Hi, I'd like you to design a bare frame for a five-inch FPV freestyle quadcopter with digital video. Our customers are small drone builders. They add their own motors, boards, cameras and battery and sell the finished aircraft, so standard parts have to drop in, and one hex key should do all the structural screws. We expect to sell 1,500 a year. It should cost us no more than about €100 to make, screws included.

It has to take 22xx motors on M3 patterns of 16 x 16 or 16 x 19 mm, each pulling up to 12 N. Flight boards come on 30.5 or 20 mm squares. The video unit is 44 x 38 x 14.5 mm, with two 1.8 mm antenna leads going up and a third antenna on an SMA bulkhead socket at the tail. The flight camera is 21 mm wide with M2 side screws. A 200 g battery rides on top, sometimes with another 500 g, and full throttle gives about 4 g in that state. A 150 g action camera rides above the flight camera and sees 7 g in lighter builds. Both cameras must tilt together, anywhere from 15° to 45°, and stay where they are set. The flight camera also needs its own trim.

The frame should weigh 115 g with its screws and go into a 250 x 250 mm box. It will land on concrete and wet grass. A knock of 100 N on a motor or on the nose shouldn't leave it bent, and nothing metal should touch the ground when it's parked.

The designer's answer:

**What it has to carry**

Four motors at 12 N give 48 N. The deck load is 0.7 kg at 4 g, or 28 N. The action camera is 0.15 kg at 7 g, or 10.5 N. The knocks of 100 N are far larger, so they size the arms and the nose. The 115 g pulls the other way.

**Room between the propellers**

The video unit can go above the flight board or behind it. Above means a 6 mm spacer, a 2.4 mm nut, about 5 mm of board, 3 mm of foam and the 14.5 mm unit: 31 mm between the plates, with the battery on top of that. Behind, 20 mm is enough and leaves 2.5 mm over the unit for its leads. I put it behind. The bay is 45.7 mm long between its supports.

That makes a long body, 40 mm wide at the tail. On a 236 mm diagonal, a square X puts the 127 mm propeller discs about 3 mm from the deck's rear corners. I spread the motors to 143 mm along and 188 mm across instead. The corners then clear by 11 mm, and the discs by 16 mm fore and aft.

**The floor and its arms**

Bolt-on arms are cheap to replace, but they need a second clamping plate. At 60 x 60 x 2 mm in aluminium that is 20 g before its screws. I make floor and arms one piece.

Carbon laminate is the obvious sheet, and at equal mass it is stiffer. The cost aim decides against it: the blank is about half a kilogram of aluminium, and good carbon sheet of that size costs several times as much. I choose 7075-T6, 4 mm thick, pocketed from below to a 0.8 mm skin with a rib along each edge of the arm. At 55 mm from the shaft the ribs are 3.45 mm wide. The section has 37 mm² and a second moment of 55 mm⁴. A flat 2 mm arm of the same mass has 12 mm⁴.

A 100 N knock gives 5,500 N mm there, and 5,500 x 2.4 / 55 = 240 MPa. Nearer the body I estimate 310 MPa, against a yield of about 500. The motor screws bear on 2 mm of plate inside a rim, so builders need M3 x 5.

The deck is 2 mm of the same alloy, pocketed between two rails. Its longest span is 65.5 mm. If the rails alone carry 28 N at mid-span, 28 x 65.5 / 4 = 459 N mm on 4.9 mm³ is 93 MPa.

**Tilting both cameras**

Both cameras ride in one cage: two side braces, joined by the action camera plate above and a crossbar below. One way to tilt it is a pivot bolt and a clamp bolt on each side. An M3 bolt at 0.6 N m pulls about 1,000 N. At a friction of 0.15, the clamps work at 15 mm radius and the pivots at about 2 mm, so all four hold some 5 N m. A frontal knock also goes through the bolts.

Instead, each brace ends in a circular band of 15 mm radius, lying in a hollow cradle on an anchor. Both bolts on each side now clamp at full radius: 4 x 1,000 x 0.15 x 0.015 = 9 N m. A 100 N knock on the nose, at most 34 mm from the axis, asks 3.4 N m. Frontal knocks press band into cradle. The axis runs through open air, so the camera lead passes between the anchors.

One slot in each band takes both bolts, and its ends stop the cage at 10° and 50°. The bolts are driven from inside the circle. Set square, a 4 mm driver shank would reach in to 13 mm from the centre line and hit the hoop, whose outer face is at 14.7 mm. I lean the bolts 5° so that it passes outside.

The cage meets concrete first. 7075 is lighter and yields later, but it stretches less before it cracks, and I want a nose that can be bent back. Titanium does that at little more than half the density of steel. Grade 5 yields about three times as high as grade 2, but it costs more and mills more slowly. For the cost aim I take grade 2, with bands 1.9 to 3 mm thick and a stiffening flange. I estimate 200 MPa in them at 100 N, against a yield of 275.

The flight camera hangs in two flat savers of 1 mm aluminium, each pinched between a crossbar shoulder and its brace. At 0.45 N m the bolt pulls 750 N. On two faces at 2.55 mm radius that holds 0.57 N m at a friction of 0.15, or 0.7 at 0.18. A 30 g camera 20 mm out at 7 g asks 0.04.

The savers also need a stop. I reckon with a camera 22 mm high that reaches 10 mm behind its screws, which sit in the savers' round holes. With the cage at 10° it would touch the ground if swung about 16° down from normal trim, and the bare savers at about 40°. So a lug on the lower rail of each brace meets the saver's edge at 8°. The screws are then 16.8 mm up and the camera reaches 13.6 mm below them. That leaves 3.2 mm, more than under the lowest bolt heads, so settling foam brings those down first. Upward, such a camera meets the top rail at about 5°.

**Uprights, feet and leads**

The anchors double as the front deck supports. Two turned standoffs stand in the middle and two milled posts at the tail. Anchors and posts have lips in front of the plates' edges.

Four foam pads, 8 mm thick, sit in the arms' pockets and stand 4.8 mm below the plate. On new foam the lowest bolt heads are 2.2 mm off the ground.

Motor leads lie on the arms, and the battery lead leaves at the side. Two rubber grommets take antenna leads through the deck. A nylon yoke between the tail posts holds the SMA socket.

**Making 1,500 a year**

The three plates are drilled and routed from sheet. Pocketing from one side only means the big plate is never turned over. Braces and anchors are milled from plate, standoffs and crossbar turned, savers laser-cut. Foam is cut on steel-rule dies, which cost little. The yoke's mould has two halves and no slides, and the grommets are pressed in rubber. Bought parts are M3 button heads, all on a 2 mm key, and nylon spacers and nuts for the stack.

**Putting it together**

Anchors slide over the nose and are bolted from below. Standoffs follow, then one tail post, the yoke and the other post. Stack hardware and video foam go in next, and the builder adds motors and boards. The cage is assembled on the bench, where the action camera plate squares the two braces before the last crossbar bolt is tightened. It then drops into the cradles and takes its four bolts. The deck closes the body with six bolts, so six bolts also open it for service.

**Check against the brief**

- Motors, boards, video unit, camera and antennas: met. The motor slots run from 16 to 19 mm and the boards' holes are 30.5 and 20 mm apart. The 44 mm unit has 45.7 mm, the camera 21 mm between its savers, each lead a 3 mm bore and the SMA socket one of 6.5 mm. The stack bolts supplied take one board; two need longer bolts.
- Thrust of 12 N: met for strength, at about an eighth of the knock's stress, or 37 MPa against a yield of about 500. I estimate that the motor rises 0.7 mm and the arms ring at 100 to 110 Hz. How flight controllers cope with that is to be tested; if they can't filter it, the arms' ribs must be widened, which adds to the mass.
- Deck load of 28 N: met, 93 MPa against the same yield. Action camera at 10.5 N: met. Even 40 mm from the axis it asks 0.42 N m of the cage's 9.
- Tilt of 15° to 45°: met, 10° to 50°. Separate trim: met, about 13° in all with a camera 22 mm high.
- Knocks of 100 N: to be tested. By my estimates an arm bends at about 160 N and the cage at about 140 N. A knock on one side of the nose loads one band more, and a band yields at about 69 N. Its share must be worked out before release; if that is higher, the band must be thickened or made in grade 5. A bent arm costs the whole floor plate.
- Mass of 115 g: missed. I estimate about 130 g, of which the floor is 62 g and the titanium 23 g. Carbon plates wouldn't cure it; a lighter cage in grade 5 would help, at a price. Before release the buyer must say whether 130 g will do. If not, braces and anchors must be redrawn thinner in grade 5 and the floor's ribs slimmed for the rest, the arms' stiffness and the 100 N knock worked out again, and the frame costed in that form. Grade 5 stretches less than grade 2 before it cracks, so it must also be tried whether such a nose can still be bent back. The model still has the braces, anchors and floor ribs at their present thickness.
- Box of 250 x 250 mm: met, under 195 x 222 mm at any tilt.
- No metal on the ground when parked: not shown. New pads leave 2.2 mm, but foam creeps under a loaded aircraft of about 12 N. A grade that settles less than that must be chosen and tried. With the cage at 10° and the savers on their stops, a camera 22 mm high is still about 3 mm up. Builders must check a bigger one themselves, and one held by the savers' slots alone, which can hang lower.
- Wet grass: open for the screws. Anodised aluminium and titanium stand it, but blackened steel can rust, so a stainless or coated screw must be chosen.
- One key for the structural screws: met, all take 2 mm.
- €100: not costed. Aluminium sheet, grade 2 titanium, cheap dies and a mould without slides serve it, but pieces, tools and screws must still be priced for 1,500 a year.

design.py (build123d, millimetres) builds the pieces and their assembly, and ends with product, the parts list, where each made piece names the folder of its shop programs. Its other words: bodies: what moves as one, the first standing still; joins: how the copies of a body hold; joints: a tree, each at 0 in the pose drawn; holds_by: the pair that keeps a setting, or hand, or load; stops: copies that meet at the end of a range; order: each copy with the way it comes from, and how far; show: about six seconds of the product at work; carries: the load of its use; yearly: how many are made in a year; spec: the ratings, loads, sizes and flows of such a product; tools: tool points with their payload.

FILE: design.py
"""Five-inch freestyle quadcopter frame with a tilting titanium camera cage, digital video edition.

The nose points to -x. Outlines are lists of corners (x, y, radius); a fourth number bows the edge that follows to that radius.
"""
import math

from build123d import *


def polar(radius, degrees):
    return radius * math.cos(math.radians(degrees)), radius * math.sin(math.radians(degrees))


# Heights
LANDING_T, MAIN_T, STACK_H, TOP_T, PAD_T = 8, 4, 20, 2, 2
SKIN = 0.8
FLOOR_Z = LANDING_T + SKIN
BELLY_Z = FLOOR_Z - MAIN_T
DECK_Z = FLOOR_Z + STACK_H

# Fasteners: M3 x 0.5, button heads to ISO 7380
M3, M3_PITCH, M3_CLEAR = 3, 0.5, 3.2
HEAD_D, HEAD_H, HEAD_RIM, HEAD_CROWN, KEY_AF, KEY_DEPTH = 5.7, 1.65, 0.25, 2.6, 2, 1.05
NYLON_AF, SPACER_H, NUT_H = 5.5, 6, 2.4
CAGE_BOLT_L = 5

# Bolt rows of the body (x, y), each mirrored in y
ANCHOR_Y, ANCHOR_W = 15, 6
NOSE_BOLT, DECK_BOLT, MIDDLE_BOLT, TAIL_BOLT = (-52.7, ANCHOR_Y), (-50, ANCHOR_Y), (15.5, 16), (67, 12)
STACK_X, STACK_WIDE, STACK_NARROW = -25.5, 30.5, 20  # flight stack patterns 30.5 x 30.5 and 20 x 20
SPARE_HOLES = [(0.5, STACK_NARROW / 2), (MIDDLE_BOLT[0] + STACK_WIDE, STACK_WIDE / 2)]
LIP_GAP = 0.2  # between a routed edge and the metal lip that shields it

# Main plate
WHEELBASE, MOTOR_X = 236, 71.5
MOTOR_Y = math.sqrt((WHEELBASE / 2) ** 2 - MOTOR_X**2)
ARM_W, ARM_SWEEP = 18.5, 30.5
MOTOR_PAD = [(-16, ARM_W / 2, 20), (-6, 13.5, 4.5), (0.3, 9.4, 4.5), (10.5, 15.4, 5)]  # along and across the arm, from the shaft
MOTOR_PAD_TIP = (18.2, 0, 22)
MOTOR_RELIEF, MOTOR_BOLTS = 8, (16, 19)  # 22xx motor base, M3 on 16 x 16 or 16 x 19
NOSE_X, TAIL_X = -58, 70
NOSE_EDGE = [(NOSE_X + 2, 6.5, 3), (NOSE_X, 9, 2), (NOSE_X, 19.5, 1)]
TAIL_EDGE = [(TAIL_X, 14.8, 1), (TAIL_X, 8.8, 1), (TAIL_X - 1.5, 7.3, 2)]
FRONT_ROOT, WAIST, REAR_ROOT = (25, 12), (20.3, 29), (19.2, 11)  # y of the corner between arm and body, and its radius
TAIL_CORNER = (62.5, REAR_ROOT[0], 3)
FLOOR_WINDOWS = [(-16, -6, 14, 2), (5, 17.5, 14, 2), (38, 60, 15, 4)]  # from x, to x, width, corner radius
FLOOR_WINDOWS += [(21.5, 32, 10, 4)]  # under the video foam
TEARDROP = [(-35.5, 1.5, 1.5), (-22, 1.5, 1.2), (-34.5, 8, 2.2)]  # a pair under the stack

# Underside of the main plate. Each arm has two ribs that widen toward the body and run on across it
POCKET_R = 1.6
ARM_POCKET = [(-55, 5.8, 30), (-10, 8, POCKET_R), (-10, 2.6, 3), (-2.6, 2.6, 3), (-2.6, 8, 2.2), (2.6, 8, 2.2), (2.6, 2.6, 3), (11.5, 2.6, 2.5)]
ARM_POCKET_TIP = (14, 0, 2.5)
SEAT_T = 2  # the motor's screws, M3 x 5, are sunk inside a rim and bear on this much
SEAT_POCKET = [(-20, 6, POCKET_R), (-14.5, 8.3, 10), (-6, 12, 3.2), (0.3, 8, 5.8), (9.9, 13.5, 3.7)]
SEAT_POCKET_TIP = (16.2, 0, 20.5)
NOSE_POCKET = [(-53.5, 10.8, 3), (-42.4, 10.8, 3)]
FRONT_RIB = [(-38.6, 9, 5), (-37.5, 15, 10), (-39.5, 34, 15)]
WAIST_RIB = [(-24, 27, 25), (-13.3, 20.8, POCKET_R), (-13.3, 12.2, 3), (-7.2, 12.2, 3), (-7.2, 18.4, POCKET_R), (2, 18, 25),
             (12.4, 20, POCKET_R), (12.4, 13, 3), (17.5, 11, POCKET_R)]
MIDDLE_RIB, REAR_RIB = [(19.8, 17, 10)], [(40, 30, 12), (33.3, 8, 10)]
TAIL_POCKET = [(37.5, 4, 3), (43.5, 20.5, POCKET_R), (51, 17.8, 8), (61.5, 17.8, 2), (64.2, 8.3, 3), (67, 6, 2)]
# The jaw of each anchor slides into a groove, which squares it
GROOVE_W, GROOVE_DEPTH, GROOVE_END, GROOVE_MOUTH = ANCHOR_W + 0.08, 0.5, -46.5, 0.5

# Top plate and battery pad
DECK_HALF, DECK_LUG = 17, 19
DECK_FRONT_X = -53.6
DECK_SIDE = [(-41.5, DECK_LUG, 2), (-39, DECK_HALF, 2), (-19.5, DECK_HALF, 2), (-17.5, DECK_LUG, 2), (-12, DECK_LUG, 2), (-10, DECK_HALF, 2)]
DECK_HIP = [(41, DECK_HALF, 2), (43.5, DECK_LUG, 2)]
DECK_NOSE = [(-51.5, 8.5, 2), (DECK_FRONT_X, 11.3, 1), (DECK_FRONT_X, 18, 1), (-47.5, 18, 2), (-46, DECK_LUG, 2)]
DECK_EAR = [(9.5, DECK_HALF, 4), (13.5, 20.3, 3), (17.5, 20.3, 3), (21.5, DECK_HALF, 4)]
DECK_TAIL = [(53, DECK_LUG, 3), (55, 20, 3), (63, 20, 3)]
DECK_SLOTS, SLOT_Y, SLOT_SLANT = [(-42.5, -25), (-16.5, 11.5), (19.5, 47.5)], (4.3, 9.8), 3
LEAD_HOLE_X, LEAD_HOLE_D = 54.3, 5
DECK_POCKETS = [[(-48.5, 8, 3), (-43, 13.3, 3), (9, 13.3, 3), (14, 10, 3)],  # under the deck, inside two rails
                [(17, 10, 3), (22, 13.3, 3), (54.5, 13.3, 2), (54.5, 7, 2), (66, 7, 2)]]
PAD_NOSE = [(-49, 10.3, 3), (-46, 13.3, 2), (-46, DECK_LUG, 1.5)]
PAD_NOTCH = [(MIDDLE_BOLT[0] + dx, y, r) for dx, y, r in ((-4.5, DECK_HALF, 1), (-3, 12.6, 3), (3, 12.6, 3), (4.5, DECK_HALF, 1))]
PAD_TAIL = [(53, DECK_LUG, 2), (55.3, 16, 3), (55.3, 4.8, 2), (51.7, 1.8, 2)]
BATTERY_PAD = PAD_NOSE + DECK_SIDE + PAD_NOTCH + DECK_HIP + PAD_TAIL

# Cage tilt: a circular band on each brace lies in the cradle of an anchor. Angles count from the tail, upward.
PIVOT_X, PIVOT_H = -71, 15
TILT, TILT_MIN, TILT_MAX = 12, 10, 50
BAND_IN, BAND_OUT, CRADLE_R = 12, 15, 15.03
TILT_BOLTS = (-66, -28)
# The bolts lean outward about the middle of the band, so that a straight driver of 4 mm passes beside the hoop at any tilt
BOLT_LEAN, LEAN_R = 5, 13.8
LEAN_Z = ANCHOR_Y + LEAN_R * math.tan(math.radians(BOLT_LEAN))  # where their axes meet the tilt axis
# The heads run in a dished track: two cones that touch a ball about that point, so that each rim bears along both strips of the band
BALL_R, TRACK_SLOPES, TRACK_SPAN, TRACK_RUN_OUT = 12.9, (-14, 8), (-90, 34), 3  # slopes of the inner and the outer strip
HEAD_SEAT_R = math.sqrt(BALL_R**2 - (HEAD_D / 2) ** 2)

# Brace, drawn about the tilt axis; z counts from the middle of the frame
HOOP_Z, RAIL_Z, BAND_Z = (9.3, 14.7), 11.5, (ANCHOR_Y - ANCHOR_W / 2, ANCHOR_Y + ANCHOR_W / 2)
SEAT_V, SEAT_U, LIP_H = 9.7, (-19, 5), 1.5
RAIL_T = M3
RAIL_V, RAIL_BEVEL_U = SEAT_V - RAIL_T, (-20, 4)
SEAT_BOLTS_U, SEAT_BOLTS_Z = (-15, 1), 12
CROSSBAR_AT = (-22.2, -18.1)
LIP_V = SEAT_V + LIP_H
BRACE_OUTER = [(-20.4, LIP_V, 0.5), (-28, 3.8, 3), (-30.3, -5, 25), (-30.3, -14.5, 2), (-23.6, -21.6, 3.3), (-2.5, -21.3, 5), (3.4, -17.6, 0.5),
               (*polar(BAND_OUT, -78), 1.6, BAND_OUT), (math.sqrt(BAND_OUT**2 - LIP_V**2), LIP_V, 1.5)]
BRACE_INNER = [(-22.4, RAIL_V, 4), (-26.4, 2.9, 6), (-28.5, -5.2, 23), (-28.5, -11.3, 3), (-24.8, -15.1, 2), (-20.8, -15.1, 3), (-17.8, -18.5, 2.5),
               (-2, -18.1, 2), (*polar(BAND_IN, -78), 0.5, BAND_IN), (*polar(BAND_IN, 30), 5), (8.5, 10.1, 1.6), (4.3, RAIL_V, 2)]
FLARES = [(6.3, 10, 2, 13), (-1.8, 2.6, -23, -10)]  # where the hoop widens to the band: from u, to u, between these v
FLARE_R, HOOP_BEVEL, BEVEL_TIP = 2.5, 0.7, 0.6
EYE_ROOM = 4.6  # radius that is cleared round the crossbar for the saver
HOOP_ZONE = [(-32, 13), (-32, -20), CROSSBAR_AT, (-20, 0), (0, 0), polar(17, 40), (13, 13)]  # the hoop is at full width inside this
# A flange on the inner side stiffens the slotted band, and guides the cage between the anchors
FLANGE_R, FLANGE_Z, FLANGE_LEAD_IN = 16.5, (10.8, BAND_Z[0] - 0.1), 0.3
FLANGE_ZONE = [(0, 0, 0), (*polar(BAND_OUT, -76), 0), (25, -17, 0), (25, 2, 0), (*polar(BAND_OUT - 0.3, 44), 0)]
SLOT_SPAN = (TILT_BOLTS[0] + TILT_MIN, TILT_BOLTS[1] + TILT_MAX)  # travel of the bolts along the band
SLOT_AIM = sum(SLOT_SPAN) / 2
SLOT_L = 2 * BAND_OUT * math.sin(math.radians(SLOT_SPAN[1] - SLOT_AIM) + math.asin(M3 / 2 / BAND_OUT))
SLOT_W, SLOT_R = 3.4, 1.1

# Anchor, drawn about the tilt axis
RELIEF_R, RELIEF_OFF = 1.1, 0.72  # corner reliefs let square plate edges seat
FOOT_V, HEAD_V = -PIVOT_H, STACK_H - PIVOT_H
FORK_U, LIP_U = NOSE_X - PIVOT_X - LIP_GAP, DECK_FRONT_X - PIVOT_X - LIP_GAP
# Foot and jaw fork over the nose of the main plate, and the nose bolt draws them together
HEEL_U, JAW_T, JAW_PLAY, FORK_LEAD_IN = 22.5, 1.4, 0.04, 0.6
JAW_V = FOOT_V - (MAIN_T - GROOVE_DEPTH) - JAW_PLAY
CRADLE_UNDERSIDE = [(10.9, -15, 2.2), (5.2, -17.5, 1), (2.4, -16.5, 0.6)]
ANCHOR_OUTER = [(*polar(CRADLE_R, -82), 0.6, CRADLE_R), (*polar(CRADLE_R, 17), 1), (16, HEAD_V + TOP_T, 0.4), (LIP_U, HEAD_V + TOP_T, 0), (LIP_U, HEAD_V, 0),
                (25.2, HEAD_V, 0.3), (25.2, 3, 2), (23.5, -3, 10), (HEEL_U, -12, 5), (HEEL_U, FOOT_V, FORK_LEAD_IN), (FORK_U, FOOT_V, 0), (FORK_U, JAW_V, 0),
                (HEEL_U, JAW_V, FORK_LEAD_IN), (HEEL_U, JAW_V - JAW_T, 0.3), (11, JAW_V - JAW_T, 1.2), *CRADLE_UNDERSIDE]
ANCHOR_WINDOW = [(13.4, -12, 1.1), (20.8, -12, 1.1), (21.9, -2.6, 3), (20, 2, 1.1), (17, 2, 1.1), (17.3, -6.3, 5)]
ANCHOR_RELIEFS = [(LIP_U, HEAD_V, 1, 1), (FORK_U, FOOT_V, 1, -1), (FORK_U, JAW_V, 1, 1)]  # corner, and the way it opens
ANCHOR_DIMPLE, DIMPLE_DEPTH = [(22, 2.9, 0.55), (22.5, -1.2, 0.55), (24.3, 2.9, 0.55)], 0.6  # a small triangle in the outer face
DECK_THREAD, FOOT_THREAD, CRADLE_THREAD = 5, 4.5, 4.8

# Tail post, drawn from the foot of its bolts' axis
POST_W, POST_FRONT, POST_THREAD = 6, -3.3, 5.2
POST_HEEL = TAIL_X - TAIL_BOLT[0]  # the lower lip stops on the tail edge of the main plate, which squares the post
POST_LIP = POST_HEEL + LIP_GAP
POST_OUTER = [(POST_FRONT, 0, 0.3), (POST_HEEL, 0, 0), (POST_HEEL, -3.5, 0.3), (4.7, -3.5, 0.5), (9, 18, 1.5), (4.2, STACK_H + TOP_T, 1),
              (POST_LIP, STACK_H + TOP_T, 0), (POST_LIP, STACK_H, 0), (POST_FRONT, STACK_H, 0.3)]
POST_WINDOW = [(-1.6, 4, 1.1), (4.4, 4, 1.1), (7.3, 18.8, 1.1), (3, 16.2, 2), (-1.6, 16.2, 1.1)]
POST_RELIEFS = [(POST_HEEL, 0, -1, -1), (POST_LIP, STACK_H, -1, 1)]

# Standoffs
STANDOFF_D, STANDOFF_THREAD, STANDOFF_DRILLED, EDGE_BREAK = 5, 6.5, 8, 0.2
# The crossbar holds the braces 23 apart. Each spigot carries a saver and goes on into a recess of the brace, where it doesn't bottom
SPIGOT_D, PILOT_L, RECESS_D, RECESS_DEPTH, RECESS_LEAD_IN = 4.4, 0.7, 4.5, 1, 0.2
CROSSBAR_L, COLLAR_D, COLLAR_END, WAIST_D, WAIST_END = 2 * (RAIL_Z + PILOT_L), 5.5, 5.5, 4.4, 4

# Camera saver, drawn from its eye; the camera seat is 21 mm wide, for M2 side screws
SAVER_T, SAVER_ANGLE, SAVER_EYE_D = 1, 41.5, SPIGOT_D + 0.3
SAVER_RANGE = (-45, 8)  # from the hoop down to a lug on the brace, which keeps the camera off the ground
# The lug lies along the saver's lower edge: from, to and depth. It stands back from the camera's side, and is rooted in the lower rail
SAVER_STOP, SAVER_STOP_Z = (8, 12, 1.4), (RAIL_Z - 0.8, BAND_Z[0] + 0.5)
SAVER_OUTER = [(-3.4, 3.4, 3.3), (-3.4, -2.6, 2.6), (15, -8.1, 4), (19, -3.9, 4), (23.8, -2.9, 2.6), (23.4, 4.4, 3), (17, 2.1, 5), (5, 2.4, 5), (1.5, 3.4, 3)]
SAVER_SLOT_W, SAVER_SLOT_ANGLE = 2.1, -66
SAVER_SLOTS, SAVER_HOLE = [(21.1, 0.4, 3.8), (15.4, -2.2, 3.8), (12.2, -2.8, 5.4)], (18, -0.2)  # middle and length
SAVER_WINDOW = [(3.2, -0.9, 0.5), (9.8, -4.6, 0.8), (8.8, 0.5, 0.8)]

# Action camera plate and its pad, drawn in the cage's directions
CAMERA_T = 1.5
CAMERA_PLATE = [(-16.5, 5.5, 3), (SEAT_U[0], 9, 1), (SEAT_U[0], HOOP_Z[1], 0.5), (SEAT_U[1], HOOP_Z[1], 0.5), (SEAT_U[1], 9, 1), (3.4, 7, 2)]
CAMERA_PAD = [(-16.5, 5.5, 3), (-19, 8.8, 0.5), (-11.7, 8.8, 2.5), (-11.7, HOOP_Z[1], 1.2), (-2.3, HOOP_Z[1], 1.2), (-2.3, 8.8, 2.5), (3.2, 8.8, 1)]
CAMERA_VENT_U, CAMERA_VENT_Y, CAMERA_VENT = -7, 5.3, (6, 5)

# Foam
LANDING_FROM_MOTOR = 21.5  # each pad sticks to the skin between the ribs of its arm
LANDING_PAD = [(-10.5, 3, 2), (-9, 6.8, 1), (-4, 6.8, 1), (-2.5, 4, 1.5), (2.5, 4, 1.5), (4, 6.8, 1), (9, 6.8, 1), (10.5, 3, 2)]
VIDEO_FOAM_T, LINER_T, VIDEO_HALF = 3, 0.2, 17.7
VIDEO_FOAM = [(18.5, VIDEO_HALF, 2.5), (24, VIDEO_HALF, 1.5), (26.8, 15.5, 2), (29.6, VIDEO_HALF, 1.5), (43.3, VIDEO_HALF, 2), (43.3, 12.5, 2.6),
              (48.7, 12.5, 2.6), (48.7, VIDEO_HALF, 2), (60.3, VIDEO_HALF, 2.5), (60.3, 9.2, 2.5), (38.5, 9.2, 1), (35.5, 5, 2)]

# Rubber antenna grommets
GROMMET_AT, GROMMET_NECK, GROMMET_BORE = (59.7, 13.3), (7.6, 5), 3  # length across the frame, width
GROMMET_HEAD, GROMMET_HEAD_H, GROMMET_DISH, GROMMET_DISH_H, GROMMET_EDGE = (10.6, 7.6), 1.5, (7.6, 4.8), 0.5, 0.5
GROMMET_BARB, GROMMET_BARB_H, GROMMET_LEAD_IN = (8.8, 6.2), 1.2, 0.7
# The neck is hollow and the barb is parted, so that a lead of 1.8 bends at R5.4 into the 2.5 mm over the video unit
GROMMET_THROAT = (5.6, GROMMET_BORE)

# Antenna mount, drawn like the tail posts: a nylon yoke with a tongue in each one's window, open toward the video unit
MOUNT_PLAY, MOUNT_DRAFT, MOUNT_CHEEK, MOUNT_TONGUE, MOUNT_LEAD_IN = 0.05, 1, 1.5, 2.5, 0.5
MOUNT_HALF = TAIL_BOLT[1] - POST_W / 2 - MOUNT_PLAY
MOUNT_PARTING, MOUNT_SHOULDER, MOUNT_FACE_HALF = -0.7, 7, 6.3
MOUNT_NOTCH, MOUNT_NOTCH_H = 2, 4.6  # each tongue is notched this far round the bolts' axis, and this far from floor and deck, to clear their tips
# SMA bulkhead socket, 1/4-36: its flange, 8 across flats, is keyed in a hexagon 15.5 behind the video unit, and its nut lies free on the rear face
MOUNT_BORE, MOUNT_BORE_H, MOUNT_WEB, MOUNT_HEX, MOUNT_HEX_DEPTH = 6.5, 6, (10.5, 12.5), 8.1, 2
MOUNT_SIDE = [(MOUNT_PARTING, 0.2, 0), (MOUNT_WEB[1], 0.5, 0.8), (MOUNT_WEB[1], 10.6, 0.8), (5, 16.05, 3), (MOUNT_PARTING, 16.15, 0)]
MOUNT_KEY = [(-1.55, 4.9, 0), (MOUNT_PARTING, 4.05, 0), (4.38, 4.15, 1.2), (4.88, 6.7, 0.6), (0.2, 6.8, 0.6), (0.2, 13.4, 0.6), (6.2, 13.5, 0.6), (6.68, 15.95, 0.8),
             (MOUNT_PARTING, 16.1, 0), (-1.55, 15.25, 0)]


def outline(corners):
    """A face through the corners, each rounded to its radius."""
    edges = []
    for here, there in zip(corners, corners[1:] + corners[:1]):
        a, b = Vector(here[:2]), Vector(there[:2])
        if len(here) > 3:
            chord = b - a
            sag = here[3] - math.sqrt(here[3] ** 2 - chord.length**2 / 4)
            edges.append(Edge.make_three_point_arc(a, (a + b) / 2 + Vector(chord.Y, -chord.X).normalized() * sag, b))
        else:
            edges.append(Edge.make_line(a, b))
    face = Face(Wire(edges))
    for x, y, radius, *_ in corners:
        if radius:
            face = face.fillet_2d(radius, [face.vertices().sort_by_distance((x, y, 0))[0]])
    return face if face.normal_at().Z > 0 else -face


def flipped(corners):
    """The same corners on the other side of the centre line, in reverse."""
    return [(x, -y, *rest) for x, y, *rest in reversed(corners)]


def symmetric(half):
    return outline(half + flipped(half))


def pairs(*points):
    return [(x, side * y) for x, y in points for side in (-1, 1)]


def on_arm(end, along, across):
    """A point of the front (end -1) or rear (end 1) arm on the right side, from its motor's shaft; across counts away from the other arm."""
    cos, sin = polar(1, ARM_SWEEP)
    return end * (MOTOR_X + along * sin + across * cos), MOTOR_Y + along * cos - across * sin


def arm_root(end, across, y, radius):
    """The corner where an edge of an arm, drawn on, reaches y."""
    x0, y0 = on_arm(end, 0, across)
    return x0 - end * (y0 - y) * math.tan(math.radians(ARM_SWEEP)), y, radius


def round_arm(end, side, tip):
    """Corners up the front side of an arm, round its tip and down its rear side."""
    return [(*on_arm(end, along, -end * across), radius) for along, across, radius in side + [tip] + flipped(side)]


def main_pockets():
    front, rear = (round_arm(end, ARM_POCKET, ARM_POCKET_TIP) for end in (-1, 1))
    return [symmetric(half) for half in (NOSE_POCKET, FRONT_RIB + front + WAIST_RIB, MIDDLE_RIB + rear + REAR_RIB, TAIL_POCKET)]


def seat_pockets():
    seats = [round_arm(end, SEAT_POCKET, SEAT_POCKET_TIP) for end in (-1, 1)]
    return [outline(corners) for seat in seats for corners in (seat, flipped(seat))]


def jaw_grooves():
    half = [(NOSE_X - 4, GROOVE_W / 2 + GROOVE_MOUTH, 0), (NOSE_X, GROOVE_W / 2 + GROOVE_MOUTH, 0), (NOSE_X + 3 * GROOVE_MOUTH, GROOVE_W / 2, 0), (GROOVE_END, GROOVE_W / 2, POCKET_R)]
    return [Pos(0, side * ANCHOR_Y) * symmetric(half) for side in (-1, 1)]


def deck_pockets():
    return [symmetric(half) for half in DECK_POCKETS]


def deck_slots():
    inner, outer = SLOT_Y
    slots = [[(a, inner, 1.3), (b, inner, 1.3), (b - SLOT_SLANT, outer, 3), (a + SLOT_SLANT, outer, 3)] for a, b in DECK_SLOTS]
    return [corners for slot in slots for corners in (slot, flipped(slot))]


def relief_centres(reliefs):
    return [(x + dx * RELIEF_OFF, y + dy * RELIEF_OFF) for x, y, dx, dy in reliefs]


def flare_corners(start, end):
    """The room beside a flare, seen from above: x along the brace, y across the frame."""
    slope = (BAND_Z[1] - HOOP_Z[1]) / (end - start)
    return [(-35, HOOP_Z[1], 0), (start, HOOP_Z[1], FLARE_R), (end + 1, BAND_Z[1] + slope, 0), (-35, BAND_Z[1] + slope, 0)]


def hoop_zone():
    with BuildSketch() as zone:
        add(outline([(*corner, 0) for corner in HOOP_ZONE]))
        with Locations(CROSSBAR_AT):
            Circle(EYE_ROOM, mode=Mode.SUBTRACT)
    return zone.sketch


def saver_stop():
    """The lug's outline on the brace, along the lower edge of a saver that is swung right down."""
    (x0, y0, _), (x1, y1, _) = SAVER_OUTER[1:3]
    start, end, depth = SAVER_STOP
    lug = outline([(start, -depth, 0), (end, -depth, 0), (end, 0, 0), (start, 0, 0)])
    edge = Pos(x0, y0) * Rot(0, 0, math.degrees(math.atan2(y1 - y0, x1 - x0)))
    return Pos(*CROSSBAR_AT) * Rot(0, 0, SAVER_ANGLE - SAVER_RANGE[1]) * edge * lug


def track_radius(slope, z):
    return BALL_R / math.cos(math.radians(slope)) - (z - LEAN_Z) * math.tan(math.radians(slope))


def track_profile():
    """Radius and z of the heads' track: at the band's inner face, at the bottom of the dish and at the outer face."""
    inner, outer = TRACK_SLOPES
    bottom = LEAN_Z + BALL_R * math.sin(math.radians(outer + inner) / 2) / math.cos(math.radians(outer - inner) / 2)
    return [(track_radius(inner, FLANGE_Z[0]), FLANGE_Z[0]), (track_radius(inner, bottom), bottom), (track_radius(outer, BAND_Z[1]), BAND_Z[1])]


def tilt_bolt_axis(angle):
    """The left side's: its origin lies on the tilt axis, and z points along the bolt into the cradle."""
    cos, sin = polar(1, BOLT_LEAN)
    return Plane((0, 0, LEAN_Z), z_dir=(*polar(cos, angle), -sin))


MOTORS = [Location((end * MOTOR_X, side * MOTOR_Y), (0, 0, side * (90 - end * ARM_SWEEP))) for end in (-1, 1) for side in (-1, 1)]
STACK_BOLTS = pairs(*[(STACK_X + way * STACK_WIDE / 2, STACK_WIDE / 2) for way in (-1, 1)])
MAIN_HOLES = STACK_BOLTS + pairs(NOSE_BOLT, MIDDLE_BOLT, TAIL_BOLT, *SPARE_HOLES, *[(STACK_X + way * STACK_NARROW / 2, STACK_NARROW / 2) for way in (-1, 1)])
DECK_HOLES = pairs(DECK_BOLT, MIDDLE_BOLT, TAIL_BOLT)
CAMERA_HOLES = pairs(*[(u, SEAT_BOLTS_Z) for u in SEAT_BOLTS_U])


def make_main_plate():
    front_arm = [arm_root(-1, ARM_W / 2, *FRONT_ROOT), *round_arm(-1, MOTOR_PAD, MOTOR_PAD_TIP), arm_root(-1, -ARM_W / 2, *WAIST)]
    rear_arm = [arm_root(1, -ARM_W / 2, *WAIST), *round_arm(1, MOTOR_PAD, MOTOR_PAD_TIP), arm_root(1, ARM_W / 2, *REAR_ROOT)]
    with BuildPart() as plate:
        with BuildSketch():
            add(symmetric(NOSE_EDGE + front_arm + rear_arm + [TAIL_CORNER] + TAIL_EDGE))
            for start, end, width, radius in FLOOR_WINDOWS:
                with Locations(((start + end) / 2, 0)):
                    RectangleRounded(end - start, width, radius, mode=Mode.SUBTRACT)
            add([outline(TEARDROP), outline(flipped(TEARDROP))], mode=Mode.SUBTRACT)
            with Locations(*MOTORS):
                Circle(MOTOR_RELIEF / 2, mode=Mode.SUBTRACT)
                with PolarLocations(sum(MOTOR_BOLTS) / 4, 4, start_angle=45):
                    SlotCenterToCenter((MOTOR_BOLTS[1] - MOTOR_BOLTS[0]) / 2, M3_CLEAR, mode=Mode.SUBTRACT)
        extrude(amount=MAIN_T)
        extrude(main_pockets(), amount=MAIN_T - SKIN, mode=Mode.SUBTRACT)
        extrude(seat_pockets(), amount=MAIN_T - SEAT_T, mode=Mode.SUBTRACT)
        extrude(jaw_grooves(), amount=GROOVE_DEPTH, mode=Mode.SUBTRACT)
        with Locations(*MAIN_HOLES):
            Hole(M3_CLEAR / 2)
    return plate.part


def make_top_plate():
    with BuildPart() as plate:
        with BuildSketch():
            add(symmetric(DECK_NOSE + DECK_SIDE + DECK_EAR + DECK_HIP + DECK_TAIL + TAIL_EDGE))
            add([outline(slot) for slot in deck_slots()], mode=Mode.SUBTRACT)
            with Locations(*pairs(GROMMET_AT)):
                SlotOverall(*GROMMET_NECK, rotation=90, mode=Mode.SUBTRACT)
        extrude(amount=TOP_T)
        extrude(deck_pockets(), amount=TOP_T - SKIN, mode=Mode.SUBTRACT)
        with Locations(*DECK_HOLES):
            Hole(M3_CLEAR / 2)
        with Locations((LEAD_HOLE_X, 0)):
            Hole(LEAD_HOLE_D / 2)
    return plate.part


def make_camera_plate():
    with BuildPart() as plate:
        with BuildSketch():
            add(symmetric(CAMERA_PLATE))
            with Locations(*pairs((CAMERA_VENT_U, CAMERA_VENT_Y))):
                SlotOverall(*CAMERA_VENT, mode=Mode.SUBTRACT)
        extrude(amount=CAMERA_T)
        with Locations(*CAMERA_HOLES):
            Hole(M3_CLEAR / 2)
    return plate.part


def band_flange():
    """The band's inner side, with the flange that runs beside the cradle."""
    with BuildPart() as flange:
        with BuildSketch(Plane.XZ):
            Polygon((0, FLANGE_Z[0]), (FLANGE_R, FLANGE_Z[0]), (FLANGE_R, FLANGE_Z[1] - FLANGE_LEAD_IN), (FLANGE_R - FLANGE_LEAD_IN, FLANGE_Z[1]),
                    (BAND_OUT, FLANGE_Z[1]), (BAND_OUT, BAND_Z[0]), (0, BAND_Z[0]), align=None)
        revolve(axis=Axis.Z)
        with BuildSketch():
            add(outline(FLANGE_ZONE))
            add(outline(BRACE_INNER), mode=Mode.SUBTRACT)
        extrude(amount=BAND_Z[1], mode=Mode.INTERSECT)
    return flange.part


def make_left_brace():
    with BuildPart() as brace:
        with BuildSketch(Plane.XY.offset(HOOP_Z[0])):
            add(outline(BRACE_OUTER))
            add(outline(BRACE_INNER), mode=Mode.SUBTRACT)
        extrude(amount=BAND_Z[1] - HOOP_Z[0])
        # outer side: the hoop stands back from the band, and flares out to it at both ends
        for start, end, low, high in FLARES:
            extrude(Plane.XZ.offset(-high) * outline(flare_corners(start, end)), amount=high - low, dir=(0, -1, 0), mode=Mode.SUBTRACT)
        with Locations((-35, -25, HOOP_Z[1])):
            Box(25, 40, 5, align=Align.MIN, mode=Mode.SUBTRACT)
        # inner side: only nose and top rail keep the full width
        with BuildSketch(Plane.XY.offset(HOOP_Z[0])):
            Rectangle(80, 60)
            add(hoop_zone(), mode=Mode.SUBTRACT)
        extrude(amount=RAIL_Z - HOOP_Z[0], mode=Mode.SUBTRACT)
        with BuildSketch(Plane.XY.offset(RAIL_Z)):
            with Locations((CROSSBAR_AT[0] + EYE_ROOM, 0)):
                Rectangle(40, 60, align=(Align.MIN, Align.CENTER))
            add(hoop_zone(), mode=Mode.SUBTRACT)
        extrude(amount=BAND_Z[0] - RAIL_Z, mode=Mode.SUBTRACT)
        add(band_flange())
        # bevels on the hoop's inner edge, and along the outside of the top rail
        opening = Pos(0, 0, HOOP_Z[0]) * outline(BRACE_INNER).outer_wire()
        chamfer([edge for edge in brace.faces().sort_by(Axis.Z)[0].edges() if opening.distance_to(edge @ 0.5) < 0.01], HOOP_BEVEL)
        with BuildSketch(Plane.XY.offset(HOOP_Z[1] - HOOP_BEVEL)):
            with Locations((sum(RAIL_BEVEL_U) / 2, RAIL_V - BEVEL_TIP)):
                SlotCenterToCenter(RAIL_BEVEL_U[1] - RAIL_BEVEL_U[0], 2 * BEVEL_TIP)
        extrude(amount=HOOP_BEVEL, taper=-45, mode=Mode.SUBTRACT)
        # seat of the action camera plate, between two lips
        with Locations((sum(SEAT_U) / 2, SEAT_V, SEAT_BOLTS_Z)):
            Box(SEAT_U[1] - SEAT_U[0] + 2 * LIP_GAP, 2 * LIP_H, 10, align=(Align.CENTER, Align.MIN, Align.CENTER), mode=Mode.SUBTRACT)
        with BuildSketch(Plane.XZ.offset(-SEAT_V)):
            with Locations(*[(u, SEAT_BOLTS_Z) for u in SEAT_BOLTS_U]):
                Circle(M3 / 2)
        extrude(amount=RAIL_T + 1, mode=Mode.SUBTRACT)
        # dished track of the bolts' heads, which runs out at its upper end
        profile = track_profile()
        middle = profile[1][0] - TRACK_RUN_OUT
        section = Plane.XZ * outline([(r, z, 0) for r, z in [(middle, FLANGE_Z[0]), *profile, (middle, BAND_Z[1])]])
        revolve(Rot(0, 0, TRACK_SPAN[0]) * section, Axis.Z, TRACK_SPAN[1] - TRACK_SPAN[0], mode=Mode.SUBTRACT)
        revolve(Rot(0, 0, TRACK_SPAN[1]) * section, Axis((*polar(middle, TRACK_SPAN[1]), 0), (0, 0, 1)), 90, mode=Mode.SUBTRACT)
        # tilt slot, whose ends are the stops
        with BuildSketch(Plane((0, 0, ANCHOR_Y), x_dir=(*polar(1, SLOT_AIM + 90), 0), z_dir=(*polar(1, SLOT_AIM), 0)).offset(BAND_IN / 3)):
            RectangleRounded(SLOT_L, SLOT_W, SLOT_R)
        extrude(amount=BAND_OUT, mode=Mode.SUBTRACT)
        # lug on the lower rail that stops the saver
        extrude(Pos(0, 0, SAVER_STOP_Z[0]) * saver_stop(), amount=SAVER_STOP_Z[1] - SAVER_STOP_Z[0])
        with Locations(Plane((*CROSSBAR_AT, RAIL_Z), z_dir=(0, 0, -1))):
            CounterBoreHole(M3_CLEAR / 2, RECESS_D / 2, RECESS_DEPTH)
            CounterSinkHole(RECESS_D / 2 - RECESS_LEAD_IN, RECESS_D / 2 + RECESS_LEAD_IN, RECESS_DEPTH, 90)
    return brace.part


def make_right_brace():
    with BuildPart() as brace:
        add(mirror(make_left_brace(), Plane.XY, mode=Mode.PRIVATE))
    return brace.part


def tapped_holes_of_anchor():
    """Mouth, direction and depth of each M3 thread of the left anchor."""
    holes = [((DECK_BOLT[0] - PIVOT_X, HEAD_V, 0), (0, -1, 0), DECK_THREAD), ((NOSE_BOLT[0] - PIVOT_X, FOOT_V, 0), (0, 1, 0), FOOT_THREAD)]
    mouths = [tilt_bolt_axis(angle).offset(CRADLE_R - 0.2) for angle in TILT_BOLTS]
    return holes + [(tuple(mouth.origin - Vector(0, 0, ANCHOR_Y)), tuple(mouth.z_dir), CRADLE_THREAD) for mouth in mouths]


def tapped_holes_of_post():
    return [((0, 0, 0), (0, 1, 0), POST_THREAD), ((0, STACK_H, 0), (0, -1, 0), POST_THREAD)]


def make_left_anchor():
    with BuildPart() as anchor:
        with BuildSketch():
            add(outline(ANCHOR_OUTER))
            add(outline(ANCHOR_WINDOW), mode=Mode.SUBTRACT)
            with Locations(*relief_centres(ANCHOR_RELIEFS)):
                Circle(RELIEF_R, mode=Mode.SUBTRACT)
        extrude(amount=ANCHOR_W / 2, both=True)
        for mouth, way, depth in tapped_holes_of_anchor():
            with BuildSketch(Plane(mouth, z_dir=way)):
                Circle(M3 / 2)
            extrude(amount=depth, mode=Mode.SUBTRACT)
        with BuildSketch(Plane((NOSE_BOLT[0] - PIVOT_X, JAW_V, 0), z_dir=(0, -1, 0))):
            Circle(M3_CLEAR / 2)
        extrude(amount=JAW_T, mode=Mode.SUBTRACT)
        extrude(Plane.XY.offset(ANCHOR_W / 2) * outline(ANCHOR_DIMPLE), amount=-DIMPLE_DEPTH, mode=Mode.SUBTRACT)
    return anchor.part


def make_right_anchor():
    with BuildPart() as anchor:
        add(mirror(make_left_anchor(), Plane.XY, mode=Mode.PRIVATE))
    return anchor.part


def make_tail_post():
    with BuildPart() as post:
        with BuildSketch():
            add(outline(POST_OUTER))
            add(outline(POST_WINDOW), mode=Mode.SUBTRACT)
            with Locations(*relief_centres(POST_RELIEFS)):
                Circle(RELIEF_R, mode=Mode.SUBTRACT)
        extrude(amount=POST_W / 2, both=True)
        for mouth, way, depth in tapped_holes_of_post():
            with BuildSketch(Plane(mouth, z_dir=way)):
                Circle(M3 / 2)
            extrude(amount=depth, mode=Mode.SUBTRACT)
    return post.part


def make_camera_saver():
    with BuildPart() as saver:
        with BuildSketch():
            add(outline(SAVER_OUTER))
            add(outline(SAVER_WINDOW), mode=Mode.SUBTRACT)
            Circle(SAVER_EYE_D / 2, mode=Mode.SUBTRACT)
            for x, y, length in SAVER_SLOTS:
                with Locations((x, y)):
                    SlotOverall(length, SAVER_SLOT_W, rotation=SAVER_SLOT_ANGLE, mode=Mode.SUBTRACT)
            with Locations(SAVER_HOLE):
                Circle(SAVER_SLOT_W / 2, mode=Mode.SUBTRACT)
        extrude(amount=SAVER_T)
    return saver.part


def blind_threads(length):
    """Half sections of the tapped holes in both ends of a standoff."""
    core = (M3 - M3_PITCH) / 2
    section = [(0, 0), (M3 / 2, 0), (M3 / 2, STANDOFF_THREAD), (core, STANDOFF_THREAD), (core, STANDOFF_DRILLED), (0, STANDOFF_DRILLED + 0.6 * core)]
    return [Plane.XZ * outline([(r, way * (length / 2 - depth), 0) for r, depth in section]) for way in (-1, 1)]


def crossbar_profile():
    """Radius and z from the middle to one end."""
    shoulder = RAIL_Z - SAVER_T
    return [(WAIST_D / 2, WAIST_END), (COLLAR_D / 2, COLLAR_END), (COLLAR_D / 2, shoulder), (SPIGOT_D / 2, shoulder), (SPIGOT_D / 2, CROSSBAR_L / 2)]


def make_crossbar():
    half = crossbar_profile() + [(0, CROSSBAR_L / 2)]
    with BuildPart() as bar:
        with BuildSketch(Plane.XZ):
            Polygon(*flipped(half), *half, align=None)
        revolve(axis=Axis.Z)
        revolve(blind_threads(CROSSBAR_L), Axis.Z, mode=Mode.SUBTRACT)
    return bar.part


def make_middle_standoff():
    with BuildPart() as standoff:
        Cylinder(STANDOFF_D / 2, STACK_H)
        chamfer(standoff.edges().filter_by(GeomType.CIRCLE), EDGE_BREAK)
        revolve(blind_threads(STACK_H), Axis.Z, mode=Mode.SUBTRACT)
    return standoff.part


def make_battery_pad():
    with BuildPart() as pad:
        with BuildSketch():
            add(symmetric(BATTERY_PAD))
            add([outline(slot) for slot in deck_slots()], mode=Mode.SUBTRACT)
        extrude(amount=PAD_T)
    return pad.part


def make_camera_pad():
    with BuildPart() as pad:
        with BuildSketch():
            add(symmetric(CAMERA_PAD))
            with Locations(*pairs((CAMERA_VENT_U, CAMERA_VENT_Y))):
                SlotOverall(*CAMERA_VENT, mode=Mode.SUBTRACT)
        extrude(amount=PAD_T)
    return pad.part


def make_landing_pad():
    with BuildPart() as pad:
        extrude(symmetric(LANDING_PAD), amount=LANDING_T)
    return pad.part


def make_video_foam():
    with BuildPart() as foam:
        extrude(symmetric(VIDEO_FOAM), amount=VIDEO_FOAM_T)
    return foam.part


def make_foam_liner():
    """The release paper that is peeled off before the video unit is stuck down."""
    with BuildPart() as liner:
        extrude(symmetric(VIDEO_FOAM), amount=LINER_T)
    return liner.part


def make_antenna_grommet():
    with BuildPart() as grommet:
        for size, z, height in ((GROMMET_HEAD, 0, GROMMET_HEAD_H), (GROMMET_NECK, -TOP_T, TOP_T), (GROMMET_BARB, -TOP_T - GROMMET_BARB_H, GROMMET_BARB_H)):
            with BuildSketch(Plane.XY.offset(z)):
                SlotOverall(*size, rotation=90)
            extrude(amount=height)
        fillet(grommet.faces().sort_by(Axis.Z)[-1].edges(), GROMMET_EDGE)
        chamfer(grommet.faces().sort_by(Axis.Z)[0].edges(), GROMMET_LEAD_IN)
        with BuildSketch(Plane.XY.offset(GROMMET_HEAD_H)):
            SlotOverall(*GROMMET_DISH, rotation=90)
        extrude(amount=-GROMMET_DISH_H, mode=Mode.SUBTRACT)
        with BuildSketch():
            SlotOverall(*GROMMET_THROAT, rotation=90)
        extrude(amount=-TOP_T, mode=Mode.SUBTRACT)
        with BuildSketch(Plane.XY.offset(-TOP_T)):
            Rectangle(GROMMET_BORE, GROMMET_HEAD[0])
        extrude(amount=-GROMMET_BARB_H, mode=Mode.SUBTRACT)
        Hole(GROMMET_BORE / 2)
    return grommet.part


def drafted(half, u):
    """A corner of the mount's plan: half wide at the mould's parting, and drawn in behind it."""
    return u, half - (u - MOUNT_PARTING) * math.tan(math.radians(MOUNT_DRAFT)), 0


def mount_plan(half):
    """A prism through the height of the mount, from half of its plan."""
    return extrude(Plane.XZ * symmetric(half), amount=STACK_H, both=True, mode=Mode.PRIVATE)


def mount_body():
    """The mount before it is hollowed."""
    reach = MOUNT_HALF + MOUNT_TONGUE
    with BuildPart() as tongues:
        extrude(outline(MOUNT_KEY), amount=reach, both=True)
        chamfer([edge for face in tongues.faces().filter_by(Axis.Z) for edge in face.edges()], MOUNT_LEAD_IN)
        add(mount_plan([drafted(reach, POST_FRONT), drafted(reach, MOUNT_WEB[1])]), mode=Mode.INTERSECT)
    with BuildPart() as body:
        extrude(outline(MOUNT_SIDE), amount=reach, both=True)
        add(mount_plan([drafted(MOUNT_HALF, POST_FRONT), drafted(MOUNT_HALF, MOUNT_SHOULDER), (MOUNT_WEB[1], MOUNT_FACE_HALF, 0)]), mode=Mode.INTERSECT)
        add(tongues.part)
    return body.part


def mount_room():
    """The way for plugs and lead between the cheeks, the seat of the socket, and the notches for the posts' bolts."""
    half, back = MOUNT_HALF - MOUNT_CHEEK, MOUNT_WEB[0] - MOUNT_HEX_DEPTH
    seat = Plane((back, MOUNT_BORE_H, 0), x_dir=(0, 0, 1), z_dir=(1, 0, 0))
    with BuildPart() as room:
        add(mount_plan([drafted(half, POST_FRONT), (*drafted(half, back)[:2], 2)]))
        with BuildSketch(seat):
            RegularPolygon(MOUNT_HEX / 2, 6, major_radius=False)
        extrude(amount=MOUNT_HEX_DEPTH)
        with BuildSketch(seat):
            Circle(MOUNT_BORE / 2)
        extrude(amount=MOUNT_WEB[1] - back)
        with Locations(*[(0, height, side * TAIL_BOLT[1]) for height in (0, STACK_H) for side in (-1, 1)]):
            Box(2 * MOUNT_NOTCH, 2 * MOUNT_NOTCH_H, 2 * MOUNT_NOTCH)
    return room.part


def make_antenna_mount():
    with BuildPart() as mount:
        add(mount_body())
        add(mount_room(), mode=Mode.SUBTRACT)
    return mount.part


def make_bolt(length):
    with BuildPart() as bolt:
        with BuildSketch(Plane.XZ):
            with BuildLine():
                Polyline((HEAD_CROWN / 2, HEAD_H), (0, HEAD_H), (0, -length), (M3 / 2 - 0.35, -length), (M3 / 2, 0.35 - length), (M3 / 2, 0), (HEAD_D / 2, 0), (HEAD_D / 2, HEAD_RIM))
                RadiusArc((HEAD_CROWN / 2, HEAD_H), (HEAD_D / 2, HEAD_RIM), 3)
            make_face()
        revolve(axis=Axis.Z)
        with BuildSketch(Plane.XY.offset(HEAD_H)):
            RegularPolygon(KEY_AF / 2, 6, major_radius=False)
        extrude(amount=-KEY_DEPTH, mode=Mode.SUBTRACT)
    return bolt.part


def make_nylon_hexagon(height):
    with BuildPart() as nut:
        with BuildSketch():
            RegularPolygon(NYLON_AF / 2, 6, major_radius=False)
        extrude(amount=height)
        with BuildSketch(Plane.XZ):
            flat, corner, bevel = NYLON_AF / 2 - 0.1, NYLON_AF * 0.6, 0.35
            Polygon((M3 / 2, 0), (flat, 0), (corner, bevel), (corner, height - bevel), (flat, height), (M3 / 2, height), align=None)
        revolve(axis=Axis.Z, mode=Mode.INTERSECT)
    return nut.part

UPRIGHT, FROM_BELOW = Rot(90, 0, 0), Rot(180, 0, 0)
PIVOT = Pos(PIVOT_X, 0, FLOOR_Z + PIVOT_H)
CAGE = PIVOT * Rot(0, TILT, 0)
CROSSBAR = CAGE * UPRIGHT * Pos(*CROSSBAR_AT)
TILT_BOLT_PLACES = [PIVOT * Pos(0, side * LEAN_Z) * Rot(0, -90 - angle, 0) * Rot(-side * BOLT_LEAN, 0, 0) * Pos(0, 0, -HEAD_SEAT_R) for side in (-1, 1) for angle in TILT_BOLTS]

if __name__ == "__main__":
    post, standoff, saver = make_tail_post(), make_middle_standoff(), make_camera_saver()
    landing_pad, grommet = make_landing_pad(), make_antenna_grommet()
    cage_bolt, bolt_6, bolt_8, bolt_16 = (make_bolt(length) for length in (CAGE_BOLT_L, 6, 8, 16))
    spacer, nut = make_nylon_hexagon(SPACER_H), make_nylon_hexagon(NUT_H)
    assembly = Compound(children=[
        Pos(0, 0, BELLY_Z) * make_main_plate(),  # Main plate-1
        *[motor * Pos(-LANDING_FROM_MOTOR, 0) * landing_pad for motor in MOTORS],  # Landing pad
        PIVOT * Pos(0, -ANCHOR_Y) * UPRIGHT * make_left_anchor(),  # Left anchor-1
        PIVOT * Pos(0, ANCHOR_Y) * UPRIGHT * make_right_anchor(),  # Right anchor-1
        *[Pos(x, y, FLOOR_Z + PIVOT_H + JAW_V - JAW_T) * FROM_BELOW * bolt_8 for x, y in pairs(NOSE_BOLT)],  # Nose bolt
        *[Pos(x, y, FLOOR_Z + STACK_H / 2) * standoff for x, y in pairs(MIDDLE_BOLT)],  # Middle standoff
        *[Pos(x, y, FLOOR_Z) * UPRIGHT * post for x, y in pairs(TAIL_BOLT)],  # Tail post
        Pos(TAIL_BOLT[0], 0, FLOOR_Z) * UPRIGHT * make_antenna_mount(),  # Antenna mount-1
        *[Pos(x, y, BELLY_Z) * FROM_BELOW * bolt_8 for x, y in pairs(MIDDLE_BOLT, TAIL_BOLT)],  # Floor bolt
        *[Pos(x, y, BELLY_Z) * FROM_BELOW * bolt_16 for x, y in STACK_BOLTS],  # Stack bolt
        *[Pos(x, y, FLOOR_Z) * spacer for x, y in STACK_BOLTS],  # Stack standoff
        *[Pos(x, y, FLOOR_Z + SPACER_H) * Rot(0, 0, 30) * nut for x, y in STACK_BOLTS],  # Stack nut
        Pos(0, 0, FLOOR_Z) * make_video_foam(),  # Video foam-1
        Pos(0, 0, FLOOR_Z + VIDEO_FOAM_T) * make_foam_liner(),  # Foam liner-1
        Pos(0, 0, DECK_Z) * make_top_plate(),  # Top plate-1
        *[Pos(x, y, DECK_Z + TOP_T) * grommet for x, y in pairs(GROMMET_AT)],  # Antenna grommet
        *[Pos(x, y, DECK_Z + TOP_T) * bolt_6 for x, y in DECK_HOLES],  # Deck bolt
        Pos(0, 0, DECK_Z + TOP_T) * make_battery_pad(),  # Battery pad-1
        CAGE * UPRIGHT * make_left_brace(),  # Left brace-1
        CAGE * UPRIGHT * make_right_brace(),  # Right brace-1
        *[place * bolt_6 for place in TILT_BOLT_PLACES],  # Tilt bolt
        CAGE * Pos(0, 0, SEAT_V) * make_camera_plate(),  # Action camera plate-1
        *[CAGE * Pos(u, y, SEAT_V + CAMERA_T) * cage_bolt for u, y in CAMERA_HOLES],  # Camera plate bolt
        CAGE * Pos(0, 0, SEAT_V + CAMERA_T) * make_camera_pad(),  # Action camera pad-1
        CROSSBAR * make_crossbar(),  # Crossbar-1
        *[CROSSBAR * Pos(0, 0, z) * Rot(0, 0, SAVER_ANGLE) * saver for z in (RAIL_Z - SAVER_T, -RAIL_Z)],  # Camera saver
        *[CROSSBAR * Rot(turn, 0, 0) * Pos(0, 0, HOOP_Z[1]) * bolt_8 for turn in (0, 180)],  # Crossbar bolt
    ])


def copies(name, count):
    return [f"{name}-{k + 1}" for k in range(count)]


def threads(holes):
    return [{"male": False, "d": M3, "pitch": M3_PITCH, "from": list(mouth), "to": [m + w * depth for m, w in zip(mouth, way)]} for mouth, way, depth in holes]


def savers(angle):
    return {"left saver tilt": angle, "right saver tilt": angle}


def made(folder, material, finish, **more):
    return {"folder": folder, "material": material, "finish": finish, **more}


def bolt(length):
    return {"bought": f"ISO7380 M3x{length}", "finish": "blackened steel"}


def nylon(name, height, grams):
    return {"bought": name, "material": "PA6", "finish": "black plastic", "grams": grams, "threads": threads([((0, 0, 0), (0, 0, 1), height)])}


PLATE = "aluminium 7075-T6"
TITANIUM = "titanium grade 2"
PLATE_LOOK, FOAM_LOOK = "#1d1d1f anodised aluminium", "#38383b rubber"
UP, DOWN, LEFT, RIGHT = [0, 0, 1], [0, 0, -1], [0, -1, 0], [0, 1, 0]
CAGE_UP = list(Plane(CAGE).z_dir)

product = {
    "name": "Five-inch FPV quadcopter frame with tilting titanium cage",
    "yearly": 1500,
    "pieces": {
        "Main plate": made("main_plate", PLATE, PLATE_LOOK),
        "Top plate": made("top_plate", PLATE, PLATE_LOOK),
        "Action camera plate": made("camera_plate", PLATE, PLATE_LOOK),
        "Left brace": made("left_brace", TITANIUM, "#d2d0c8 polished titanium"),
        "Right brace": made("right_brace", TITANIUM, "#d2d0c8 polished titanium"),
        "Left anchor": made("left_anchor", TITANIUM, "#85837e titanium"),
        "Right anchor": made("right_anchor", TITANIUM, "#85837e titanium"),
        "Tail post": made("tail_post", "aluminium 6061-T6", "#55545e anodised aluminium"),
        "Middle standoff": made("middle_standoff", "aluminium 6061-T6", "#1c1b24 anodised aluminium"),
        "Crossbar": made("crossbar", "aluminium 6061-T6", "#4e2c40 anodised aluminium"),
        "Camera saver": made("camera_saver", "aluminium 5052-H32", "#77777c anodised aluminium"),
        "Battery pad": made("battery_pad", "foam", FOAM_LOOK),
        "Action camera pad": made("camera_pad", "foam", FOAM_LOOK),
        "Landing pad": made("landing_pad", "foam", FOAM_LOOK),
        "Video foam": made("video_foam", "foam", FOAM_LOOK),
        "Foam liner": made("foam_liner", "card", "white card"),  # silicone-coated release paper
        "Antenna grommet": made("antenna_grommet", "rubber EPDM", "black rubber"),
        "Antenna mount": made("antenna_mount", "PA6", "black plastic"),
        # Bolts in metal take medium thread locker and 0.8 N m, the tilt bolts 0.6 and those of the crossbar 0.45; the locker is not listed as a join
        "Camera plate bolt": bolt(CAGE_BOLT_L),
        "Deck bolt": bolt(6),
        "Tilt bolt": bolt(6),
        "Nose bolt": bolt(8),
        "Floor bolt": bolt(8),
        "Crossbar bolt": bolt(8),
        "Stack bolt": bolt(16),
        "Stack standoff": nylon("nylon hexagon spacer M3 x 6, tapped through", SPACER_H, 0.13),
        "Stack nut": nylon("nylon hexagon nut M3, DIN 934", NUT_H, 0.05),
    },
    "bodies": {
        "frame": ["Main plate-1"],
        "cage": ["Left brace-1", "Right brace-1", "Action camera plate-1", "Action camera pad-1", *copies("Camera plate bolt", 4), "Crossbar-1", *copies("Crossbar bolt", 2)],
        "left saver": ["Camera saver-1"],
        "right saver": ["Camera saver-2"],
    },
    "joins": [
        # The pads come with their own pressure-sensitive adhesive, and the liner peels off it
        *[[pad, "Main plate-1", "glue"] for pad in copies("Landing pad", 4) + ["Video foam-1"]],
        ["Foam liner-1", "Video foam-1", "glue"],
        ["Battery pad-1", "Top plate-1", "glue"],
        ["Action camera pad-1", "Action camera plate-1", "glue"],
        *[[grommet, "Top plate-1", "snap"] for grommet in copies("Antenna grommet", 2)],
    ],
    "joints": [
        # All four tilt bolts clamp, and hold 9 N m. A straight driver with a 4 mm shank reaches them at any tilt.
        {"name": "cage tilt", "type": "hinge", "on": "frame", "moves": "cage", "at": list(PIVOT.position), "axis": RIGHT,
         "range": [TILT_MIN - TILT, TILT_MAX - TILT], "holds_by": ["Tilt bolt-1", "Left brace-1"]},
        # Each saver is pinched between a shoulder of the crossbar and its brace, and holds 0.7 N m. The range runs
        # from the hoop to the lug on the brace, and the buyer's camera ties both savers together and limits them further
        *[{"name": f"{side} saver tilt", "type": "hinge", "on": "cage", "moves": f"{side} saver", "at": list((CROSSBAR * Pos(0, 0, z)).position), "axis": RIGHT,
           "range": list(SAVER_RANGE), "holds_by": [saver, "Crossbar-1"]} for side, saver, z in zip(("left", "right"), copies("Camera saver", 2), (RAIL_Z, -RAIL_Z))],
    ],
    "stops": [
        {"joint": "cage tilt", "at": TILT_MIN - TILT, "between": ["Left brace-1", "Tilt bolt-1"]},
        {"joint": "cage tilt", "at": TILT_MAX - TILT, "between": ["Left brace-1", "Tilt bolt-2"]},
        {"joint": "left saver tilt", "at": SAVER_RANGE[1], "between": ["Left brace-1", "Camera saver-1"]},
        {"joint": "right saver tilt", "at": SAVER_RANGE[1], "between": ["Right brace-1", "Camera saver-2"]},
    ],
    # Each upright is bolted as it is set. The buyer's motors, boards and cameras go in before the deck, and are left out
    "order": [
        {"put": ["Main plate-1"]},
        {"put": ["Left anchor-1"], "from": [-1, 0, 0], "travel": 20},
        {"put": ["Nose bolt-1"], "from": DOWN, "travel": 12},
        {"put": ["Right anchor-1"], "from": [-1, 0, 0], "travel": 20},
        {"put": ["Nose bolt-2"], "from": DOWN, "travel": 12},
        {"put": ["Middle standoff-1"], "from": UP, "travel": 10},
        {"put": ["Floor bolt-1"], "from": DOWN, "travel": 12},
        {"put": ["Middle standoff-2"], "from": UP, "travel": 10},
        {"put": ["Floor bolt-2"], "from": DOWN, "travel": 12},
        {"put": ["Tail post-1"], "from": UP, "travel": 10},
        {"put": ["Floor bolt-3"], "from": DOWN, "travel": 12},
        {"put": ["Antenna mount-1"], "from": RIGHT, "travel": 35},
        {"put": ["Tail post-2"], "from": RIGHT, "travel": 15},
        {"put": ["Floor bolt-4"], "from": DOWN, "travel": 12},
        {"put": copies("Stack bolt", 4), "from": DOWN, "travel": 20},
        {"put": copies("Stack standoff", 4), "from": UP, "travel": 15},
        {"put": copies("Stack nut", 4), "from": UP, "travel": 10},
        {"group": "video tape", "steps": [{"put": ["Video foam-1"]}, {"put": ["Foam liner-1"], "from": UP, "travel": 5}]},
        {"put": ["@video tape"], "from": UP, "travel": 30},
        # The action camera plate, between its lips, squares the braces to each other before the second crossbar bolt is tightened
        {"group": "hoops", "steps": [
            {"put": ["Left brace-1"]},
            {"put": ["Action camera plate-1"], "from": CAGE_UP, "travel": 10},
            {"put": ["Camera plate bolt-1", "Camera plate bolt-3"], "from": CAGE_UP, "travel": 10},
            {"put": ["Camera saver-1"], "from": RIGHT, "travel": 30},
            {"put": ["Crossbar-1"], "from": RIGHT, "travel": 30},
            {"put": ["Crossbar bolt-1"], "from": LEFT, "travel": 15},
            {"put": ["Camera saver-2"], "from": RIGHT, "travel": 5},
            {"put": ["Right brace-1"], "from": RIGHT, "travel": 10},
            {"put": ["Camera plate bolt-2", "Camera plate bolt-4"], "from": CAGE_UP, "travel": 10},
            {"put": ["Crossbar bolt-2"], "from": RIGHT, "travel": 15},
        ]},
        {"put": ["@hoops"], "from": [-1, 0, 0.6], "travel": 30},
        *[{"put": [name], "from": list(Plane(place).z_dir), "travel": 9} for name, place in zip(copies("Tilt bolt", 4), TILT_BOLT_PLACES)],
        {"put": ["Action camera pad-1"], "from": CAGE_UP, "travel": 10},
        {"group": "deck", "steps": [{"put": ["Top plate-1"]}, {"put": copies("Antenna grommet", 2), "from": UP, "travel": 8}]},
        {"put": ["@deck"], "from": UP, "travel": 20},
        {"put": copies("Deck bolt", 6), "from": UP, "travel": 12},
        {"put": ["Battery pad-1"], "from": UP, "travel": 12},
        {"put": copies("Landing pad", 4), "from": DOWN, "travel": 10},
    ],
    "show": [
        {"move": {"cage tilt": TILT_MAX - TILT}, "seconds": 1.6},
        {"move": savers(-30), "seconds": 1},
        {"move": savers(SAVER_RANGE[1]), "seconds": 1.2},
        {"move": {"cage tilt": TILT_MIN - TILT, **savers(0)}, "seconds": 1.6},
        {"move": {"cage tilt": 0}, "seconds": 0.6},
    ],
    # The frame is sold without motors, boards or battery: it has no drives and no cables. The payload is a usual action camera.
    "tools": [{"on": "Action camera plate-1", "at": list((CAGE * Pos(CAMERA_VENT_U, 0, SEAT_V + CAMERA_T + PAD_T)).position), "payload_kg": 0.15}],
    "carries": [{"on": ["Top plate-1"], "newtons": 7}, {"on": ["Action camera plate-1"], "newtons": 1.5}],  # on the ground
    "spec": {
        "grams": 115,
        "mates": [["Main plate-1", f"holes {STACK_WIDE}"], ["Main plate-1", f"holes {STACK_NARROW}"]],
        "loads": [
            # full thrust of a 2306 motor on a five-inch propeller
            *[{"on": "Main plate-1", "newtons": 12, "way": UP, "at": [x, y, FLOOR_Z]} for x, y in pairs((-MOTOR_X, MOTOR_Y), (MOTOR_X, MOTOR_Y))],
            # at that thrust: battery and extra load at 4 g, the action camera of a lighter build at 7 g
            {"on": "Top plate-1", "newtons": 28, "way": DOWN, "at": [STACK_X, 0, DECK_Z + TOP_T]},
            {"on": "Action camera plate-1", "newtons": 10.5, "way": DOWN, "at": list((CAGE * Pos(CAMERA_VENT_U, 0, SEAT_V + CAMERA_T)).position)},
        ],
    },
}
